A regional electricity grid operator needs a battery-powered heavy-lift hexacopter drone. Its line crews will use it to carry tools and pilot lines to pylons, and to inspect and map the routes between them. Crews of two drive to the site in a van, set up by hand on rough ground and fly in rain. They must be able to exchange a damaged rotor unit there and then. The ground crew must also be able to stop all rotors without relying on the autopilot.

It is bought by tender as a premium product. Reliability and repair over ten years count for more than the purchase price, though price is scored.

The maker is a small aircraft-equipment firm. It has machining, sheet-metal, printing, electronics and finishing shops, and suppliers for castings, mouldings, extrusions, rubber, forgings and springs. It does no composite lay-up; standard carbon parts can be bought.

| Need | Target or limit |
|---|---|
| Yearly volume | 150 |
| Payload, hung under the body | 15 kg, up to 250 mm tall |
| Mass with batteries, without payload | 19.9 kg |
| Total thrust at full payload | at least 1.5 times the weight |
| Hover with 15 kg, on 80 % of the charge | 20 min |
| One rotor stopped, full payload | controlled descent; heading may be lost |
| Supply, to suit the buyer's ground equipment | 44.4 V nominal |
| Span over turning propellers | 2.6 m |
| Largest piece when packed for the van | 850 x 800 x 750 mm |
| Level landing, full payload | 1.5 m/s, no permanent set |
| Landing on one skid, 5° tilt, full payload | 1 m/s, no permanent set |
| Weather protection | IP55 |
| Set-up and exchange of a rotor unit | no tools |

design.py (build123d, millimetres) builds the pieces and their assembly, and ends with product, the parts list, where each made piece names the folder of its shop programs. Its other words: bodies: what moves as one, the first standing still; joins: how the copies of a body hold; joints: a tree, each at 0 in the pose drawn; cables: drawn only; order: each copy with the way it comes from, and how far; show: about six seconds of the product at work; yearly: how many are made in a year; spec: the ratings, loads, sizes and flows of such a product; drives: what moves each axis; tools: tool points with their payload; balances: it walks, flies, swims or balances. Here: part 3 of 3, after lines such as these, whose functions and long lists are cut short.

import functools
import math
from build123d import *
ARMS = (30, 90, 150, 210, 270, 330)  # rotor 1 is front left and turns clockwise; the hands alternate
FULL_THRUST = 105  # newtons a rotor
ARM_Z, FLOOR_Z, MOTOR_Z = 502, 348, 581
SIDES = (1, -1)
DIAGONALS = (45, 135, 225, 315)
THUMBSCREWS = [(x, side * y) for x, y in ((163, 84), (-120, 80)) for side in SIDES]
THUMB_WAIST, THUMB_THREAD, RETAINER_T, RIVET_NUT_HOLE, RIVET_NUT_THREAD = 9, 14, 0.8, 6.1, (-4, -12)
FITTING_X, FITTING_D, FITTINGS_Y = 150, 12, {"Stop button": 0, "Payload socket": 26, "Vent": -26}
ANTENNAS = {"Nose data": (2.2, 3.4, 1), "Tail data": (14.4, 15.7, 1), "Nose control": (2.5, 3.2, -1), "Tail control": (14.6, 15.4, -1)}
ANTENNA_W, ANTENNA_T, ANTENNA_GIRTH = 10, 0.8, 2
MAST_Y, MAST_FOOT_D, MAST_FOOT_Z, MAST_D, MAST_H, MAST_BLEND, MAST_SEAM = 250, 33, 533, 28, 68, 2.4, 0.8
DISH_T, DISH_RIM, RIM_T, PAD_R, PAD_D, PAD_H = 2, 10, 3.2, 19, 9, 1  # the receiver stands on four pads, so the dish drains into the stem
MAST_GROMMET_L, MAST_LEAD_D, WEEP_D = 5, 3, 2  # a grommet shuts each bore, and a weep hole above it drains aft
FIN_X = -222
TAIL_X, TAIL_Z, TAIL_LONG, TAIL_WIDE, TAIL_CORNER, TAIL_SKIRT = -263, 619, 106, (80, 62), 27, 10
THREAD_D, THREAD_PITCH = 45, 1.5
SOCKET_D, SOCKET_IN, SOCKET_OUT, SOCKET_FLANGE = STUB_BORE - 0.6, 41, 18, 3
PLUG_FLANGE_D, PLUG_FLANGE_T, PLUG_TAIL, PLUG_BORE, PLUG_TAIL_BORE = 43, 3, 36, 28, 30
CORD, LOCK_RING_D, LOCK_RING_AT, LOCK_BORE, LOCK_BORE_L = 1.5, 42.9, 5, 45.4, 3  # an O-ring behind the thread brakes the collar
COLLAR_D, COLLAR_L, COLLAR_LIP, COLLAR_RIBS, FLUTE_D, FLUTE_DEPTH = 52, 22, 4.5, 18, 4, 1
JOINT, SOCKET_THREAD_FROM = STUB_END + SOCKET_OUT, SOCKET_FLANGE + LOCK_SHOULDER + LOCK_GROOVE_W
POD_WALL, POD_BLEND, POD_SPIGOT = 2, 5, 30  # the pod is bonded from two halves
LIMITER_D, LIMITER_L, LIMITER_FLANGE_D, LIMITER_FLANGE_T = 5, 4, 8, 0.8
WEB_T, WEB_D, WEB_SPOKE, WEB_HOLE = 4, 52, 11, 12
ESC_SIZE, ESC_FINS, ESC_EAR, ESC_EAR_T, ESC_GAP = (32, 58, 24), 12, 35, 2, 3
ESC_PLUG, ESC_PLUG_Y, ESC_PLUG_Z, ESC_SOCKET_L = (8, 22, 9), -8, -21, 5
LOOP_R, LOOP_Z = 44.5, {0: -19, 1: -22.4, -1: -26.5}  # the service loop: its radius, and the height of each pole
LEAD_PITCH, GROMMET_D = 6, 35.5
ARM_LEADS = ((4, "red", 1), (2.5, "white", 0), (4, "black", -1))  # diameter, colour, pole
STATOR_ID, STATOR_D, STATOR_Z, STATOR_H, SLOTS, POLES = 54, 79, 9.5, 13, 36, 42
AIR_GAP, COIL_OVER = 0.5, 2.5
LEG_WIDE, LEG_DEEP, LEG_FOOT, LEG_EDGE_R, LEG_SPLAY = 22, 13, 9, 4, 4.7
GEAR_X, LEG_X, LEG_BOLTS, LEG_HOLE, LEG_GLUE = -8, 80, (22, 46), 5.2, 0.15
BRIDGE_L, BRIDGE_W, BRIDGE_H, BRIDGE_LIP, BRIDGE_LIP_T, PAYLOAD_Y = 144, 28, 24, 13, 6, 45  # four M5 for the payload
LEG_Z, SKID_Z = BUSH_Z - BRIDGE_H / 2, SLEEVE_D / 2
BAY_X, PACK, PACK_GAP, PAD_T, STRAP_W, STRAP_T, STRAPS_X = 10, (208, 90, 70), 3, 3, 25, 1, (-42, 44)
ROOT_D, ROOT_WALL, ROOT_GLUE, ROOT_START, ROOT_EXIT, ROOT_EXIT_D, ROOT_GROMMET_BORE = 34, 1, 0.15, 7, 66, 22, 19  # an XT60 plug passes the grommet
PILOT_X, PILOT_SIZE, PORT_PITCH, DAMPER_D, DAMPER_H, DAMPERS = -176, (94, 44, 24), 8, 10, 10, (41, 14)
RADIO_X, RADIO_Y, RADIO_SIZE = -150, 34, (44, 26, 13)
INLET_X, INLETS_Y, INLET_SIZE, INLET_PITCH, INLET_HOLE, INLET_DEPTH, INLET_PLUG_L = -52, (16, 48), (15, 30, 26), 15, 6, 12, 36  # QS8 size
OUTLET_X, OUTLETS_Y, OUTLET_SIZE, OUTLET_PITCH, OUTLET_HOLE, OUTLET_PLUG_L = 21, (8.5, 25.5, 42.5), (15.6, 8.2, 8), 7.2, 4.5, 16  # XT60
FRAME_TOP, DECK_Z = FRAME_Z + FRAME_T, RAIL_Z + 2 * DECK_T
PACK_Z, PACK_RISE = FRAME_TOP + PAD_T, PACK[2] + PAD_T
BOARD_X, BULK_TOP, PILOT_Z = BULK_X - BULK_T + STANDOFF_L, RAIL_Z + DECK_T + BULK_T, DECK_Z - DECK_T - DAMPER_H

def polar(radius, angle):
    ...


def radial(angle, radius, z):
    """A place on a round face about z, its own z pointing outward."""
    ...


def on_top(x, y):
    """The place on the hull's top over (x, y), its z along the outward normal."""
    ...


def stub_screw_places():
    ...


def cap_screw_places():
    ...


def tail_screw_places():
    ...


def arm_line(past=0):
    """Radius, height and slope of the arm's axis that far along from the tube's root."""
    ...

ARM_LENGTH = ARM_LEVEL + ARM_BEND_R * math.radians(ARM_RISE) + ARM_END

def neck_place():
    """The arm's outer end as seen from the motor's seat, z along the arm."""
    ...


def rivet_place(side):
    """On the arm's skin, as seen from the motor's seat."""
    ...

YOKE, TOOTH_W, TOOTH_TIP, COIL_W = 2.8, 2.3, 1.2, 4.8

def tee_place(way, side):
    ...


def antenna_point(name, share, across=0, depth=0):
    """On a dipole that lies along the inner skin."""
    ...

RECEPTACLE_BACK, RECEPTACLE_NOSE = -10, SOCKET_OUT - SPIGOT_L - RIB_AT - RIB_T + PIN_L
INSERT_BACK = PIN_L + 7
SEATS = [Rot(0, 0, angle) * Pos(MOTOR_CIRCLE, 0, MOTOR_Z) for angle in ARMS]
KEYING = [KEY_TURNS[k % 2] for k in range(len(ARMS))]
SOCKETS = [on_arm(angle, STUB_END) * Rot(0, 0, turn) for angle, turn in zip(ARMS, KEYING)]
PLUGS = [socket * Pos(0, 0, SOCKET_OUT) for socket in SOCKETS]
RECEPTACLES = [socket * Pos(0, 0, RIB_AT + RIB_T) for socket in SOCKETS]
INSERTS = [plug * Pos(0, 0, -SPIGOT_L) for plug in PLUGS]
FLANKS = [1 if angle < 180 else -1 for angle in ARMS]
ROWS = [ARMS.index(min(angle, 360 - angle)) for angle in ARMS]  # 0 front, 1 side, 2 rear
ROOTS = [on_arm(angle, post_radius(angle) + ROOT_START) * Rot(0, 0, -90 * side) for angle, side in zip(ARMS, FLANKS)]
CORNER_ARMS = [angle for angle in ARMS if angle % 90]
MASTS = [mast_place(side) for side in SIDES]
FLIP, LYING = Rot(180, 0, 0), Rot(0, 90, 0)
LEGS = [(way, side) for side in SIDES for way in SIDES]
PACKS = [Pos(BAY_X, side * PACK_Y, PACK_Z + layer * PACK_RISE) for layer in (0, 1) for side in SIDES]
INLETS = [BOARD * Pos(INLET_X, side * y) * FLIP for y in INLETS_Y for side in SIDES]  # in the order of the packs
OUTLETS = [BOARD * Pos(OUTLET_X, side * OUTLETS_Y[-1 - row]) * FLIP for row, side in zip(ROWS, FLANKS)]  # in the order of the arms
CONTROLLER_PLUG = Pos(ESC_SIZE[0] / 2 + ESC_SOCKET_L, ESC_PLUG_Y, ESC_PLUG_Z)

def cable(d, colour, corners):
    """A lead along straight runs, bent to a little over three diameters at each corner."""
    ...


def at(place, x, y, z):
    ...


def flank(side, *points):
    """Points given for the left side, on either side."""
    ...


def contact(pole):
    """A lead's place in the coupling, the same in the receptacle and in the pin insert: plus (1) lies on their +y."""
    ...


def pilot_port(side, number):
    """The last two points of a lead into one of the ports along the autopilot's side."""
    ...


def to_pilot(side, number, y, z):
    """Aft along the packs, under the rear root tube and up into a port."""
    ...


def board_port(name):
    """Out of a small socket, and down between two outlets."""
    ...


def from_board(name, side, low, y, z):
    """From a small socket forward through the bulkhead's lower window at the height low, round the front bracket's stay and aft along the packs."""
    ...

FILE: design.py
def arm_cables(k):
    """Supply and signal from the pin insert, round the controller in a service loop and into its plug; the three phases go on to the stator."""
    seat, leads = SEATS[k], []
    for d, colour, pole in ARM_LEADS:
        along = []
        for step in range(1, 8):
            radius, z, slope = arm_line(ARM_LENGTH * step / 8)
            twisted = Rot(0, 0, ARMS[k]) * Pos(radius, 0, z) * Rot(0, 90 - slope, 0) * Rot(0, 0, KEYING[k] * max(0, 1 - step / 6))
            along.append(at(twisted, *(contact(pole) if step < 7 else (0, pole * LEAD_PITCH)), 0))
        y, z, back = ESC_PLUG_Y + pole * LEAD_PITCH, LOOP_Z[pole], CONTROLLER_PLUG.position.X + ESC_PLUG[0]
        loop = [(-LOOP_R - 2 - 4 * pole, pole * LEAD_PITCH, z + 7), *[(*polar(LOOP_R, turn), z) for turn in (140, 100, 60)], (back + 13.2, 18, z), (back + 13.2, y, ESC_PLUG_Z), (back, y, ESC_PLUG_Z)]
        neck = at(seat * neck_place(), 0, pole * LEAD_PITCH, 10 - POD_SPIGOT)
        leads.append(cable(d, colour, [at(INSERTS[k], *contact(pole), INSERT_BACK), *along, neck, *[at(seat, *point) for point in loop]]))
    coil, z = -STATOR_ID / 2 - YOKE - 3, -WEB_T - ESC_GAP - 4
    return leads + [cable(3, "black", [at(seat, -ESC_SIZE[0] / 2, y, z), at(seat, coil, y, z), at(seat, coil, y, STATOR_Z - COIL_OVER - 1)]) for y in (-5, 0, 5)]


def root_cables(k):
    """From the receptacle through the root tube and out of its side: supply to the arm's outlet, signal to the autopilot."""
    side, row, leads = FLANKS[k], ROWS[k], []
    for d, colour, pole in ARM_LEADS:
        back = [at(RECEPTACLES[k], *contact(pole), RECEPTACLE_BACK - depth) for depth in (0, 8)]
        out = [at(ROOTS[k], x, 2.4 * pole, ROOT_EXIT + (-2 if pole else 4)) for x in (-2 if pole else 4, ROOT_D / 2 + (16 if pole else 22))]
        if pole:
            end = at(OUTLETS[k], -pole * OUTLET_PITCH / 2, 0, OUTLET_SIZE[2] + OUTLET_PLUG_L)
            x, y, z, fore = end.X - 15.5 - 2.4 * pole, abs(end.Y), (415, 405, 395)[row] - 2.4 * pole, (200, 186, 192)[row] + 2.4 * pole
            lift = -2.4 * pole * side
            way = [
                [(fore, y + 20 - lift, 462), (fore, y - 4, z)],
                [(112, 130, 476 + lift), (fore - 20, 112, 452 + lift), (fore, 76, z + 8), (fore, y, z)],
                [(-116, 126, 464 + lift), (-30, 140, 470 + lift), (10, 140, 470 + lift), (50, 122, 466 + lift), (112, 122, 462 + lift), (fore - 24, 112, 438 + lift), (fore, 72, z + 6), (fore, y, z)],
            ][row]
            leads.append(cable(d, colour, [*back, *out, *flank(side, *way, (x, min(y, 38), z), (x, y, end.Z)), end]))
        else:
            y, z = (113, 113, 0)[row], (448, 443, 0)[row]
            way = [[(214, 62, 468), (172, 100, 464), (140, y - 1, z + 4), (110, y, z)], [(46, 140, 460), (34, y, z)], [(-152, 120, 476), (-166, 96, 472)]][row]
            corner, port = pilot_port(side, 2 - row)
            leads.append(cable(d, colour, [*back, *out, *flank(side, *way), *(to_pilot(side, 2 - row, y, z) if y else [(*corner[:2], 472), corner, port])]))
    return leads


def pack_cables(k):
    """A pack's two leads rise from its rear face and lie forward over the packs, so the plug can be drawn back."""
    rear, z, top, plug = BAY_X - PACK[0] / 2, PACKS[k].position.Z + PACK[2] - 16, PACK_Z + PACK_RISE + PACK[2] + 5, at(INLETS[k], 0, 0, INLET_SIZE[2] + INLET_PLUG_L)
    leads = []
    for colour, way in (("red", -1), ("black", 1)):
        start, y = math.copysign((14, 34)[k // 2], plug.Y) + 4 * way, plug.Y + way * INLET_PITCH / 2
        corners = [(rear, start, z), (rear - 20, start, z), (rear - 20, start, plug.Z - 3), (rear + 14, start, plug.Z - 3), (-30, y, top), (40, y, top), (plug.X - 20, y, plug.Z), (plug.X, y, plug.Z)]
        leads.append(cable(6, colour, corners))
    return leads


def side_cables(side):
    """One 5 V feed, one mast receiver, and one radio with its two antennas."""
    radio, back, z, (corner, port) = "data" if side > 0 else "control", RADIO_X - RADIO_SIZE[0] / 2, DECK_Z + 6, pilot_port(side, 5)
    nose, tail = [[antenna_point(f"{end} {radio}", 0.5, 0, depth) for depth in (25, ANTENNA_T)] for end in ("Nose", "Tail")]
    mast = flank(side, (0, MAST_Y, MAST_FOOT_Z + MAST_H + DISH_T + PAD_H), (0, MAST_Y, 521), (-20, MAST_Y - 5, 519), (-26, 200, 506), (-34, 150, 490), (-60, 109, 478))
    forward = flank(side, (back, RADIO_Y - 5, z), (back - 44, RADIO_Y - 5, z), (back - 62, RADIO_Y - 5, 516), (back - 62, RADIO_Y + 16, 480), (-186, 80, 456), (-118, 107, 456), (110, 107, 456), (170, 108, 473), (206, 96, 473), (240, 60, 450))
    return [
        cable(3, "grey", [*from_board("feed 1" if side > 0 else "feed 2", side, 389.5, 110, 438), *to_pilot(side, 3, 110, 438)]),
        cable(MAST_LEAD_D, "black", [*mast, *to_pilot(side, 4, 109, 478)]),
        cable(2, "white", [*flank(side, (back, RADIO_Y, z), (port[0], RADIO_Y, z), (port[0], RADIO_Y, port[2])), port]),
        cable(2, "black", [*flank(side, (back, RADIO_Y + 5, z), (back - 30, RADIO_Y + 5, z), (back - 30, RADIO_Y + 5, 470)), *tail]),
        cable(2, "black", [*forward, *nose]),
    ]


def belly_cable(d, fitting, port):
    socket, bend = board_port(port)
    return cable(d, "grey", [socket, bend, (*bend[:2], 385), (FITTING_X, FITTINGS_Y[fitting], 370), (FITTING_X, FITTINGS_Y[fitting], FLOOR_Z + 11)])


# Rails: 44.4 V from two strings of two 6-cell packs (124 A in hover at full load, 252 A for seconds of full thrust, half of it in each pack).
#   Each pack has a 125 A fuse, a pair of 8 AWG leads and a keyed 150 A plug, which is its isolator. The distribution board links the packs in series.
#   44.4 V, 27 A rated and 49 A peak to each 60 A controller, through a 60 A fuse and two power transistors in series of its own on the board:
#   a 12 AWG pair from an XT60 outlet by root tube, coupling and arm to the controller's plug; three phase leads go on to the stator.
#   5 V twice, 1.5 A each, from the board's fused converters to the autopilot, with the current and voltage signals in the same leads.
#   Either converter alone bears the autopilot, both radios and the three satellite receivers, 0.94 A together, and the stop loop's 0.1 A.
#   The control receiver gets its 5 V in the six-core kill lead, from both converters through a diode each and a 0.2 A limiter; its lead to the autopilot carries signals only.
#   12 V, 0.5 A, fused, from the board to the payload socket under the belly.
# Signals from the autopilot: a twisted lead to each controller's isolated input, one to each of three satellite receivers, to the data radio
#   and to the control receiver (each with coaxial leads to its two dipoles). There are no brakes or encoders.
# Stopping: each of the twelve power transistors has its own gate feed, from its own fuse, and its own optocoupler, which turns it off; no gate leaves the board.
#   The two-pole stop button, or the control receiver's two-pole kill relay, closes both ends of a filtered 5 V, 100 mA loop, fed from both converters, through the twelve couplers side by side, past the autopilot.
#   A diode from each converter and a 0.2 A limiter of the loop's own keep a short in its leads from pulling both converters down.
#   Two equal resistors hold the point between an outlet's transistors at half the supply while both are off, once a bleed resistor has drained the controller.
#   A transistor that has failed closed pulls that point up to the supply or down to the dead outlet. The board reports the six points in the feed leads.
#   One fault on the board cuts one outlet at most. A broken, wet or crushed stop or kill lead leaves the drives running, as it must in flight.
cables = [
    *[lead for k in range(len(ARMS)) for lead in arm_cables(k) + root_cables(k)],
    *[lead for k in range(len(PACKS)) for lead in pack_cables(k)],
    *[lead for side in SIDES for lead in side_cables(side)],
    cable(MAST_LEAD_D, "black", [(TAIL_X + 12, 0, TAIL_Z + DISH_T + PAD_H), (FIN_X - 3, 0, 577), (FIN_X, 0, 568), (FIN_X, 0, 544), (FIN_X - 8, 0, 530), (FIN_X - 8, 0, PILOT_Z - 9), (PILOT_X - PILOT_SIZE[0] / 2 + 12, 0, PILOT_Z - 9)]),
    cable(3, "yellow", [*from_board("kill", -1, 386, 108, 433), *flank(-1, (-118, 108, 433), (-176, 76, 433), (-186, 54, 470), (-186, RADIO_Y + 10, DECK_Z + 6), (RADIO_X - RADIO_SIZE[0] / 2, RADIO_Y + 10, DECK_Z + 6))]),
    belly_cable(3, "Stop button", "stop"),
    belly_cable(4, "Payload socket", "payload"),
]


# ================================================================ product
def one(name, number=1):
    return f"{name}-{number}"


def some(name, count, of=1):
    """The copies of a piece that belong to the given one of several like groups."""
    return [one(name, count * (of - 1) + k + 1) for k in range(count)]


def put(copies, way, travel):
    return {"put": copies if isinstance(copies, list) else [copies], "from": [round(v, 5) for v in way], "travel": travel}


def by_path(copies, *moves):
    return {"put": copies if isinstance(copies, list) else [copies], "path": [[round(v, 3) for v in move] for move in moves]}


def group(name, first, *steps):
    return {"group": name, "steps": [{"put": first if isinstance(first, list) else [first]}, *steps]}


def axis_of(place):
    return tuple(Plane(place).z_dir)


ABOVE, BELOW, FORE, AFT = (0, 0, 1), (0, 0, -1), (1, 0, 0), (-1, 0, 0)


def arm_steps(n):
    """Motor, drive and arm number n are built aside; then the arm is plugged in."""
    out, inward, seat = axis_of(PLUGS[n - 1]), axis_of(PLUGS[n - 1] * FLIP), SEATS[n - 1]
    neck, across = seat * neck_place(), lambda side: axis_of(seat * Rot(90 * side, 0, 0))
    bearing = lambda k: [one("Bearing outer ring", 2 * n - 2 + k), one("Bearing inner ring", 2 * n - 2 + k)]
    limiters = lambda k, side: by_path(some("Limiter", 2, 2 * n - 2 + k), (0, 0, -LIMITER_L - 1), Vector(across(side)) * 40)
    return [
        group(f"rotor {n}", one("Bell", n), put(one("Shaft", n), ABOVE, 45), put(one("Flux ring", n), BELOW, 30), put(one("Magnet ring", n), BELOW, 30)),
        group(
            f"drive {n}", one("Motor base", n), put(bearing(1), BELOW, 20), put([one("Bearing spacer", n), one("Wave spring", n)], ABOVE, 20), put(bearing(2), ABOVE, 20),
            put([one("Stator core", n), one("Stator winding", n)], ABOVE, 30), put(f"@rotor {n}", ABOVE, 50),
            put(one("End washer", n), BELOW, 15), put(one("End screw", n), BELOW, 20), put(one("Motor web", n), BELOW, 15), put(some("Motor screw", 4, n), BELOW, 20),
            put(one("Speed controller", n), BELOW, 20), put(some("Controller screw", 2, n), BELOW, 35),
        ),
        group(f"plug {n}", one("Plug", n), put(one("Key", n), axis_of(PLUGS[n - 1] * radial(180, 0, 0)), 15), put(one("O-ring", n), inward, 30)),
        group(f"right half {n}", one("Right pod half", n), limiters(2, -1)),
        group(f"pod {n}", one("Left pod half", n), limiters(1, 1), put(f"@right half {n}", across(1), 20), put(one("Grommet", n), axis_of(neck * FLIP), 15)),
        # The harness is made on the bench, from pin insert to controller plug. That plug leads the way through spigot, arm and neck; then the slit grommet goes round the leads.
        group(
            f"wired arm {n}", one("Arm", n), put(one("Collar", n), inward, 20), put(f"@plug {n}", inward, 70),
            *[put(copy, axis_of(PLUGS[n - 1] * radial(turn, 0, 0)), 15) for copy, turn in zip(some("Arm screw", 4, n), DIAGONALS)],
            put(one("Arm connector", n), inward, 35),
            put(f"@pod {n}", axis_of(neck), 45), *[put(copy, axis_of(seat * rivet_place(side)), 15) for copy, side in zip(some("Pod rivet", 2, n), SIDES)],
        ),
        # The service loop lifts the plug out of the pod, and the drive is plugged in there, just above it.
        group(f"plugged drive {n}", f"@drive {n}", put(one("Controller plug", n), out, 15)),
        group(f"arm {n}", f"@wired arm {n}", put(f"@plugged drive {n}", ABOVE, 70), put(some("Pod screw", 4, n), BELOW, 50)),
        put(f"@arm {n}", out, 60),
    ]


def socket_steps(n, root_tube):
    out = axis_of(SOCKETS[n - 1])
    return [
        group(
            f"socket {n}", one("Socket", n), put(one("Lock ring", n), out, 20),
            put(root_tube, axis_of(SOCKETS[n - 1] * FLIP), 45), put(one("Root grommet", n), axis_of(ROOTS[n - 1] * radial(0, 0, 0)), 15),
        ),
        put(f"@socket {n}", out, 230),
        *[put(copy, axis_of(place), 15) for copy, place in zip(some("Stub screw", 4, n), stub_screw_places()[4 * n - 4:])],
        # A draw cord takes the harness in, plugs first, through rib, tube and grommet to the bay; the receptacle follows, and the XT60 is plugged in from the bay.
        put(one("Receptacle", n), out, 60),
        by_path(one("Outlet plug", n), (-45, 0, 0), (0, 0, 150)),
    ]


def skid_group(n):
    """Tees, ferrules and sleeves are slid on from both ends of the skid; then its two legs are bonded in."""
    ends = [(2 * n - 1, (1, 0, 0), "Front sleeve"), (2 * n, (-1, 0, 0), "Rear sleeve")]
    return group(
        f"skid {n}", one("Skid", n),
        *[step for k, way, sleeve in ends for step in (put(one("Tee", k), way, 290), put(one("Ferrule", k), way, 260), put(one(sleeve, n), way, 220))],
        *[put(one("Leg", k), axis_of(tee_place(*LEGS[k - 1]) * Rot(0, -LEG_SPLAY, 0)), 40) for k, _, _ in ends],
    )


SIX = range(1, 7)
ROOT_TUBES = ["Front root tube-1", "Side root tube-1", "Rear root tube-1", "Rear root tube-2", "Side root tube-2", "Front root tube-2"]
PROPELLERS = [one("Propeller CW" if n % 2 else "Propeller CCW", (n + 1) // 2) for n in SIX]
STEMS = ["Left mast-1", "Right mast-1", "Tail fin-1"]
BELLY_FITTINGS = [one(name) for name in FITTINGS_Y]
DIPOLES = [one(f"{name} antenna") for name in ANTENNAS]
CAP_SEALS = [*some("Mast seal", 2), "Tail seal-1"]
CORNER_BRACKETS = [one("Root bracket", ARMS.index(angle) + 1) for angle in CORNER_ARMS]
HATCH_WAYS = [axis_of(on_top(x, y)) for x, y in THUMBSCREWS]
CAP_WAYS = [axis_of(place * spot) for place in MASTS for spot in cap_screw_places()] + [axis_of(spot) for spot in tail_screw_places()]

order = [
    {"put": ["Hull-1"]},
    *[put(copy, way, 20) for copy, way in zip(some("Rivet nut", 4), HATCH_WAYS)],
    put([*BELLY_FITTINGS, "Drain valve-1", *some("Floor bush", 8)], BELOW, 20),
    *[by_path(copy, (-antenna_point(name, 0.5).X, 0, 20), (0, 0, 200)) for copy, name in zip(DIPOLES, ANTENNAS)],
    by_path(some("Fitting nut", 3), (0, 0, 20), (-30, 0, 0), (0, 0, 260)),
    put("Floor frame-1", ABOVE, 270),
    *[skid_group(n) for n in (1, 2)],
    # The gear is bonded in a jig on its eight bolt holes, and comes off the hull as one.
    group("gear", "@skid 1", put(some("Leg bridge", 2), (0, -1, 0), 80), put("@skid 2", (0, -1, 0), 80)),
    put("@gear", BELOW, 30),
    put(some("Leg bolt", 8), BELOW, 45),
    *[by_path(one("Root bracket", n), (0, 0, 5), (*polar(-65, angle), 0), (0, 0, 250)) for n, angle in zip(SIX, ARMS)],
    *[by_path(some("Foot screw", 2, n), (0, 0, 12), (*polar(-20, angle), 0), (0, 0, 240)) for n, angle in zip(SIX, ARMS)],
    *[by_path(copy, (0, 0, 4), (20, -40 * side, 0), (0, 0, 100)) for copy, side in zip(some("Rail", 2), SIDES)],
    put(some("Rail screw", 2), ABOVE, 80),
    put("Coaming-1", ABOVE, 40),
    group("board", "Distribution board-1", put([*some("Battery socket", 4), *some("Arm outlet", 6)], AFT, 20)),
    group("front deck", "Front deck-1", put(some("Standoff", 5), AFT, 20), put("@board", FORE, 50), put(some("Board screw", 5), FORE, 20)),
    by_path("@front deck", (0, 0, 0.5), (-100, 0, 0), (0, 0, 260)),
    group("rear deck", "Rear deck-1", put(some("Damper", 4), BELOW, 20), put("Autopilot-1", BELOW, 20), put(some("Autopilot screw", 4), BELOW, 30), put(["Data radio-1", "Control receiver-1"], ABOVE, 20)),
    by_path("@rear deck", (0, 0, 0.5), (130, 0, 0), (0, 0, 120)),
    put(some("Deck screw", 4), ABOVE, 80),
    put(some("Bulkhead screw", 2), ABOVE, 250),
    # Sockets and root tubes are bonded last, in a jig on the six spigot bores: their glue lines take up the scatter of hull and cage.
    *[step for n in SIX for step in socket_steps(n, ROOT_TUBES[n - 1])],
    *[by_path(copy, (*polar(-50, angle), 0), (0, 0, 200)) for copy, angle in zip(some("Pack buffer", 4), CORNER_ARMS)],
    put("Battery pad-1", ABOVE, 260),
    *[group(f"mast {n}", stem, put(seal, ABOVE, 15), put(one("Satellite receiver", n), ABOVE, 20), put(one("Mast grommet", n), BELOW, 25)) for n, stem, seal in zip(SIX, STEMS, CAP_SEALS)],
    put([f"@mast {n}" for n in (1, 2, 3)], ABOVE, 40),
    put([*some("Mast cap", 2), "Tail cap-1"], ABOVE, 30),
    *[put(copy, way, 15) for copy, way in zip(some("Cap screw", len(CAP_WAYS)), CAP_WAYS)],
    *[step for n in SIX for step in arm_steps(n)],
    *[put(copies, ABOVE, 260) for copies in (some("Battery", 2), some("Pack pad", 2), some("Battery", 2, 2))],
    {"put": some("Strap", 4), "in_place": "threaded"},  # the straps are threaded under the empty floor frame and only closed now
    by_path(some("Battery plug", 4), (-24, 0, 0), (0, 0, 100)),
    put("Gasket-1", ABOVE, 40),
    *[put(copy, way, 10) for copy, way in zip(some("Retaining washer", 4), HATCH_WAYS)],
    put("Hatch-1", ABOVE, 50),
    *[put(copy, way, 25) for copy, way in zip(some("Thumbscrew", 4), HATCH_WAYS)],
    put(PROPELLERS, ABOVE, 30),
    put(some("Propeller plate", 6), ABOVE, 15),
    put(some("Propeller screw", 24), ABOVE, 25),
]

GREY, BLACK, CARBON, ALLOY = "#7c90a9 paint", "black anodised", "#45484c plastic", "aluminium 6061-T6"


def made(folder, material, finish, *threads):
    return {"folder": folder, "material": material, "finish": finish, **({"threads": list(threads)} if threads else {})}


def bought(name, finish, grams, *threads, **more):
    return {"bought": name, "finish": finish, "grams": grams, **({"threads": list(threads)} if threads else {}), **more}


def thread(male, d, pitch, start, end):
    return {"male": male, "d": d, "pitch": pitch, "from": [0, 0, start], "to": [0, 0, end]}


STATOR = "wound stator 79 x 13, 36 slots, 100 rpm/V, 50 V, 27 A rated, 53 A peak"
PROPELLER = "balanced carbon propeller 29 x 9.5 inch, {}, 10 mm bore, four M3 on 23 mm"
pieces = {
    "Hull": made("hull", "PA6", GREY),
    "Coaming": made("coaming", "PA12", "black plastic"),
    "Hatch": made("hatch", "aluminium 5052-H32", GREY),
    "Thumbscrew": made("thumbscrew", ALLOY, "aluminium", thread(True, 4, 0.7, -THUMB_WAIST, -THUMB_THREAD)),
    "Left mast": made("left_mast", "PA12", GREY),
    "Right mast": made("right_mast", "PA12", GREY),
    "Mast cap": made("mast_cap", "PA12", GREY),
    "Tail fin": made("tail_fin", "PA12", GREY),
    "Tail cap": made("tail_cap", "PA12", GREY),
    "Floor bush": made("floor_bush", ALLOY, BLACK),
    "Floor frame": made("floor_frame", "aluminium 7075-T6", BLACK),
    "Battery pad": made("battery_pad", "foam", "black foam"),
    "Pack pad": made("pack_pad", "foam", "black foam"),
    "Root bracket": made("root_bracket", "aluminium A356", "aluminium"),  # the grade is A356-T6, solution treated, quenched and aged
    "Front root tube": made("front_root_tube", ALLOY, "aluminium"),
    "Side root tube": made("side_root_tube", ALLOY, "aluminium"),
    "Rear root tube": made("rear_root_tube", ALLOY, "aluminium"),
    "Rail": made("rail", ALLOY, BLACK),
    "Front deck": made("front_deck", "aluminium 5052-H32", BLACK),
    "Rear deck": made("rear_deck", ALLOY, BLACK),
    "Distribution board": made("distribution_board", "FR4", "green"),
    "Socket": made("socket", ALLOY, BLACK, thread(True, THREAD_D, THREAD_PITCH, SOCKET_THREAD_FROM, SOCKET_OUT)),
    "Plug": made("plug", ALLOY, BLACK),
    "Collar": made("collar", ALLOY, BLACK, thread(False, THREAD_D, THREAD_PITCH, COLLAR_LIP - COLLAR_L + LOCK_BORE_L, -PLUG_FLANGE_T - 1)),
    "Arm": made("arm", ALLOY, GREY),
    "Left pod half": made("left_pod_half", "PA6-GF30", GREY),
    "Right pod half": made("right_pod_half", "PA6-GF30", GREY),
    "Motor web": made("motor_web", ALLOY, BLACK),
    "Motor base": made("motor_base", ALLOY, BLACK),
    "Bell": made("bell", ALLOY, BLACK),
    "Flux ring": made("flux_ring", "steel C45", "black paint"),
    "Shaft": made("shaft", "stainless steel 303", "stainless steel"),
    "Bearing spacer": made("bearing_spacer", "stainless steel 303", "stainless steel"),
    "End washer": made("end_washer", "stainless steel 303", "stainless steel"),
    "Propeller plate": made("propeller_plate", ALLOY, BLACK),
    "Leg bridge": made("leg_bridge", ALLOY, BLACK),
    "Leg": made("leg", "aluminium 7075-T6", "#34373b paint"),
    "Tee": made("tee", "PA12", "white plastic"),
    "Ferrule": made("ferrule", "brass C260", "brass"),
    "Front sleeve": made("sleeve", "foam", "#2c2e31 plastic"),
    "Rear sleeve": made("sleeve", "foam", "#e0303a plastic"),
    "Propeller CW": bought(PROPELLER.format("clockwise"), CARBON, 97),
    "Propeller CCW": bought(PROPELLER.format("anticlockwise"), CARBON, 97),
    "Skid": bought("pull-wound carbon fibre tube 8 x 4, 700 long", "black plastic", 41),
    "Stator core": bought(STATOR, "dark grey steel", 136, material="electrical steel M270-35A"),
    "Stator winding": bought(STATOR, "copper", 72, material="copper"),
    "Magnet ring": bought("42 NdFeB motor magnets N45SH in a spacer cage, 84 x 80 x 13", "nickel", 45),
    "Bearing outer ring": {"bought": "BEARING 6901"},  # both rings come as one bearing, ordered as 6901-2RS
    "Bearing inner ring": {"bought": "BEARING 6901"},
    "Wave spring": bought("bearing preload wave spring for a 24 mm bore, 2.5 free, 35 N at 1.5", "stainless steel", 0.3, material="stainless spring steel 301", flexible=True),
    "Speed controller": bought("potted brushless speed controller, 12 cells, 50 V, 60 A, with isolated input, finned case and socket", BLACK, 74),
    "Controller plug": bought("sealed keyed plug, 2 power contacts 60 A and 2 signal contacts", "black plastic", 5),
    "Receptacle": bought("keyed round receptacle, 2 power contacts 60 A and 6 signal contacts", "black plastic", 12),
    "Arm connector": bought("keyed round pin insert with shroud, 2 power contacts 60 A and 6 signal contacts", "black plastic", 12),
    "Grommet": bought("slit three-hole sealing grommet 35.5 x 5", "black rubber", 4, material="rubber EPDM"),
    "Root grommet": bought("open cable grommet for a 22 mm hole, 19 mm bore", "black rubber", 1, material="rubber EPDM"),
    "Mast grommet": bought("slit sealing grommet for an 11 mm bore and a 3 mm lead", "black rubber", 0.6, material="rubber EPDM"),
    **dict.fromkeys(("Mast seal", "Tail seal"), bought("closed-cell EPDM sponge cord 3 mm, cut and joined to a ring", "black foam", 1, material="foam")),
    "Pod rivet": bought("closed-end aluminium blind rivet 3.2 x 8", "aluminium", 0.3, set=True),
    "Limiter": bought("flanged, knurled stainless compression limiter for M3, 5 x 4", "stainless steel", 0.6),
    "O-ring": {"bought": "ORING 31x1.5"},
    "Lock ring": {"bought": "ORING 42x1.5"},
    "Key": {"bought": "ISO2338 3x8"},
    "Gasket": bought("self-adhesive extra-soft EPDM sponge strip 5 x 5, 14 kPa at a quarter", "black foam", 3, material="foam"),
    "Rivet nut": bought("closed-end stainless rivet nut M4 with spacer head and locking patch", "stainless steel", 2, thread(False, 4, 0.7, *RIVET_NUT_THREAD)),
    "Retaining washer": bought("nylon retaining washer for M4 captive screws", "white plastic", 0.1, material="PA6", flexible=True),

    "Drain valve": bought("push-in one-way drain valve for a 6 mm hole", "black rubber", 0.5, material="rubber EPDM"),
    "Battery": bought("lithium-ion battery pack, 6 cells, 22.2 V, 30 Ah, with 8 AWG leads, 125 A fuse, protection and thermistor", "#2b3f66 plastic", 2570),
    "Pack buffer": bought("slit EPDM foam tube 25 x 9, 58 long", "black foam", 3, material="foam"),
    "Strap": bought("hook-and-loop battery strap 25 x 600", "black fabric", 9, material="fabric", flexible=True),
    "Battery socket": bought("keyed two-pole board connector, 8 mm contacts, 150 A", "black plastic", 20),
    "Battery plug": bought("keyed two-pole anti-spark plug with ribbed grip, 8 mm contacts, 150 A", "black plastic", 26),
    "Arm outlet": bought("XT60 board socket, 60 A", "yellow plastic", 4),
    "Outlet plug": bought("XT60 plug, 60 A", "yellow plastic", 4),
    "Autopilot": bought("autopilot with three inertial units and barometer, 5 V 2.5 W", "#d9731a plastic", 75),
    "Damper": bought("silicone vibration damper 10 x 10, M3 stud and insert", "black rubber", 2, thread(True, 3, 0.5, 0, -5), thread(False, 3, 0.5, DAMPER_H, DAMPER_H - 4)),
    "Data radio": bought("telemetry radio 900 MHz with two antenna ports, 5 V 1 W", "grey plastic", 22),
    "Control receiver": bought("control receiver 2.4 GHz with two antenna ports and a two-pole relay output, 5 V 0.3 W", "black plastic", 14),
    "Satellite receiver": bought("potted satellite receiver with patch antenna and compass, 5 V 0.3 W", "black plastic", 32),
    **{f"{name} antenna": bought(f"self-adhesive flexible dipole antenna {'900 MHz' if 'data' in name else '2.4 GHz'} with coaxial lead", "black plastic", 2, flexible=True) for name in ANTENNAS},
    "Stop button": bought("sealed latching two-pole push button switch 12 mm, 36 V 2 A", "red plastic", 6, thread(True, 12, 1, 0, 11)),
    "Payload socket": bought("sealed M12 panel socket, 12 V 4 A", "nickel", 12, thread(True, 12, 1, 0, 11)),
    "Vent": bought("breather vent M12, 8 mm bore, shrouded water-repellent mesh, IP55, 15 l/min at 5 mbar", "black plastic", 3, thread(True, 12, 1, 0, 11)),
    "Standoff": {"bought": "STANDOFF M3x8"},
    "Fitting nut": {"bought": "ISO4035 M12x1"},
    "Cap screw": {"bought": "TAPPING 2.2x6.5", "finish": "stainless steel"},
    "Stub screw": {"bought": "ISO7380 M3x6", "finish": "blackened steel"},
    "Arm screw": {"bought": "ISO7380 M3x5", "finish": "blackened steel"},
    **{name: {"bought": size, "finish": "stainless steel"} for size, names in {
        "ISO7380 M3x6": ("Autopilot screw", "Board screw", "Controller screw"), "ISO7380 M4x10": ("Motor screw", "End screw", "Foot screw"), "ISO7380 M4x40": ("Leg bolt",),
        "ISO7380 M4x8": ("Bulkhead screw",), "ISO7380 M5x10": ("Rail screw",), "ISO7380 M5x12": ("Deck screw",), "ISO4762 M3x10": ("Pod screw",), "ISO4762 M3x16": ("Propeller screw",),
    }.items() for name in names},
}


def arm_joins(n):
    pairs = {
        "glue": [("Receptacle", "Socket"), ("Plug", "Arm"), ("Arm connector", "Plug"), ("Left pod half", "Right pod half"), ("Left pod half", "Arm"), ("Right pod half", "Arm"),
                 ("Stator core", "Motor base"), ("Shaft", "Bell"), ("Flux ring", "Bell"), ("Magnet ring", "Flux ring")],
        "press": [("Key", "Plug"), ("Grommet", "Left pod half"), ("Controller plug", "Speed controller")],
    }
    return [
        *[[one(a, n), one(b, n), how] for how, listed in pairs.items() for a, b in listed],
        [one("Bearing outer ring", 2 * n - 1), one("Motor base", n), "glue"],
        *[[copy, one(half, n), "press"] for k, half in enumerate(("Left pod half", "Right pod half"), 1) for copy in some("Limiter", 2, 2 * n - 2 + k)],
        *[[copy, one("Arm", n), "stake"] for copy in some("Pod rivet", 2, n)],
        [one("Socket", n), "Hull-1", "glue"], [ROOT_TUBES[n - 1], one("Socket", n), "glue"], [ROOT_TUBES[n - 1], one("Root bracket", n), "glue"],
        [one("Root grommet", n), ROOT_TUBES[n - 1], "snap"],
    ]


# Locked screws: name, the piece that it goes into, screws in each such piece, number of such pieces.
LOCKED = [
    ("Propeller screw", "Bell", 4, 6), ("End screw", "Shaft", 1, 6), ("Motor screw", "Motor base", 4, 6), ("Pod screw", "Motor web", 4, 6), ("Controller screw", "Motor web", 2, 6),
    ("Arm screw", "Plug", 4, 6), ("Stub screw", "Socket", 4, 6), ("Leg bolt", "Floor frame", 8, 1), ("Foot screw", "Floor frame", 12, 1),
    ("Autopilot screw", "Damper", 1, 4), ("Board screw", "Standoff", 1, 5), ("Bulkhead screw", "Floor frame", 2, 1),
]
PLUGGED = [*zip(some("Battery plug", 4), some("Battery socket", 4)), *zip(some("Outlet plug", 6), some("Arm outlet", 6))]

joins = [
    *[join for n in SIX for join in arm_joins(n)],
    *[[copy, one(into, n), "glue"] for name, into, each, count in LOCKED for n in range(1, count + 1) for copy in some(name, each, n)],
    *[[copy, bracket, "glue"] for copy, bracket in zip(some("Deck screw", 4) + some("Rail screw", 2), [*CORNER_BRACKETS, "Root bracket-2", "Root bracket-5"])],
    *[[copy, "Hull-1", "glue"] for copy in (*BELLY_FITTINGS, *some("Rivet nut", 4))],
    *[[copy, "Hull-1", "glue"] for copy in (*STEMS, *some("Floor bush", 8), "Coaming-1", "Gasket-1")],
    ["Drain valve-1", "Hull-1", "press"],
    *[[copy, "Front deck-1", "press"] for copy in some("Standoff", 5)],
    *[[copy, "Front deck-1", "glue"] for copy in some("Battery socket", 4)],
    *[[copy, stem, "press"] for copy, stem in zip(some("Mast grommet", 3), STEMS)],
    *[[one("Leg", k), one("Leg bridge", 2 - k % 2), "glue"] for k in range(1, 5)],
    *[[copy, bracket, "snap"] for copy, bracket in zip(some("Pack buffer", 4), CORNER_BRACKETS)],
    *[[copy, stem, "glue"] for copy, stem in zip(some("Satellite receiver", 3), STEMS)],
    *[[copy, "Hull-1", "glue"] for copy in DIPOLES],
    ["Data radio-1", "Rear deck-1", "glue"], ["Control receiver-1", "Rear deck-1", "glue"], ["Battery pad-1", "Floor frame-1", "glue"],
    *[[one("Pack pad", n), one("Battery", n), "glue"] for n in (1, 2)],
    *[[copy, "Distribution board-1", "solder"] for copy in (*some("Battery socket", 4), *some("Arm outlet", 6))],
    *[[plug, socket, "press"] for plug, socket in PLUGGED],
    *[[one(name, n), one("Skid", n), "press"] for name in ("Front sleeve", "Rear sleeve") for n in (1, 2)],
    *[join for k in range(1, 5) for join in ([one("Leg", k), one("Tee", k), "glue"], [one("Tee", k), one("Skid", (k + 1) // 2), "glue"], [one("Ferrule", k), one("Skid", (k + 1) // 2), "glue"])],
    *[[one("Strap", k), one("Battery", (k - 1) % 2 + layer), "tie"] for k in range(1, 5) for layer in (1, 3)],
    *[[copy, "Floor frame-1", "tie"] for copy in some("Strap", 4)],
]


def rotor_copies(n):
    turning = ("Bell", "Flux ring", "Magnet ring", "Shaft", "Bearing spacer", "End washer", "End screw", "Propeller plate")
    return [*(one(name, n) for name in turning), *some("Bearing inner ring", 2, n), PROPELLERS[n - 1], *some("Propeller screw", 4, n)]


def spin(turns):
    return {f"rotor {n}": 360 * turns for n in SIX}


product = {
    "name": "Long-endurance hexacopter",
    "yearly": 150,
    "pieces": pieces,
    "bodies": {"frame": ["Hull-1"], **{f"rotor {n}": rotor_copies(n) for n in SIX}},
    "joins": joins,
    "joints": [{"name": f"rotor {n}", "type": "hinge", "on": "frame", "moves": f"rotor {n}", "at": list(SEATS[n - 1].position), "axis": [0, 0, -1 if n % 2 else 1]} for n in SIX],
    "drives": [{"joint": f"rotor {n}", "by": [one("Stator core", n), one("Magnet ring", n)], "rated": 2.6, "peak": 4.7, "speed": 24000, "brake": False} for n in SIX],
    "tools": [{"on": "Leg bridge-1", "at": [GEAR_X, 0, LEG_Z - BRIDGE_H / 2], "payload_kg": 15}],
    "balances": True,
    "cables": cables,
    "order": order,
    "show": [{"move": spin(1), "seconds": 1.5}, {"move": spin(4), "seconds": 1.5, "steady": True}, {"move": spin(14), "seconds": 3, "steady": True}],
    "spec": {"grams": 19900, "volts": 44.4, "ip": 55, "loads": [{"on": "Motor web-1", "newtons": FULL_THRUST, "way": list(ABOVE)}]},
}
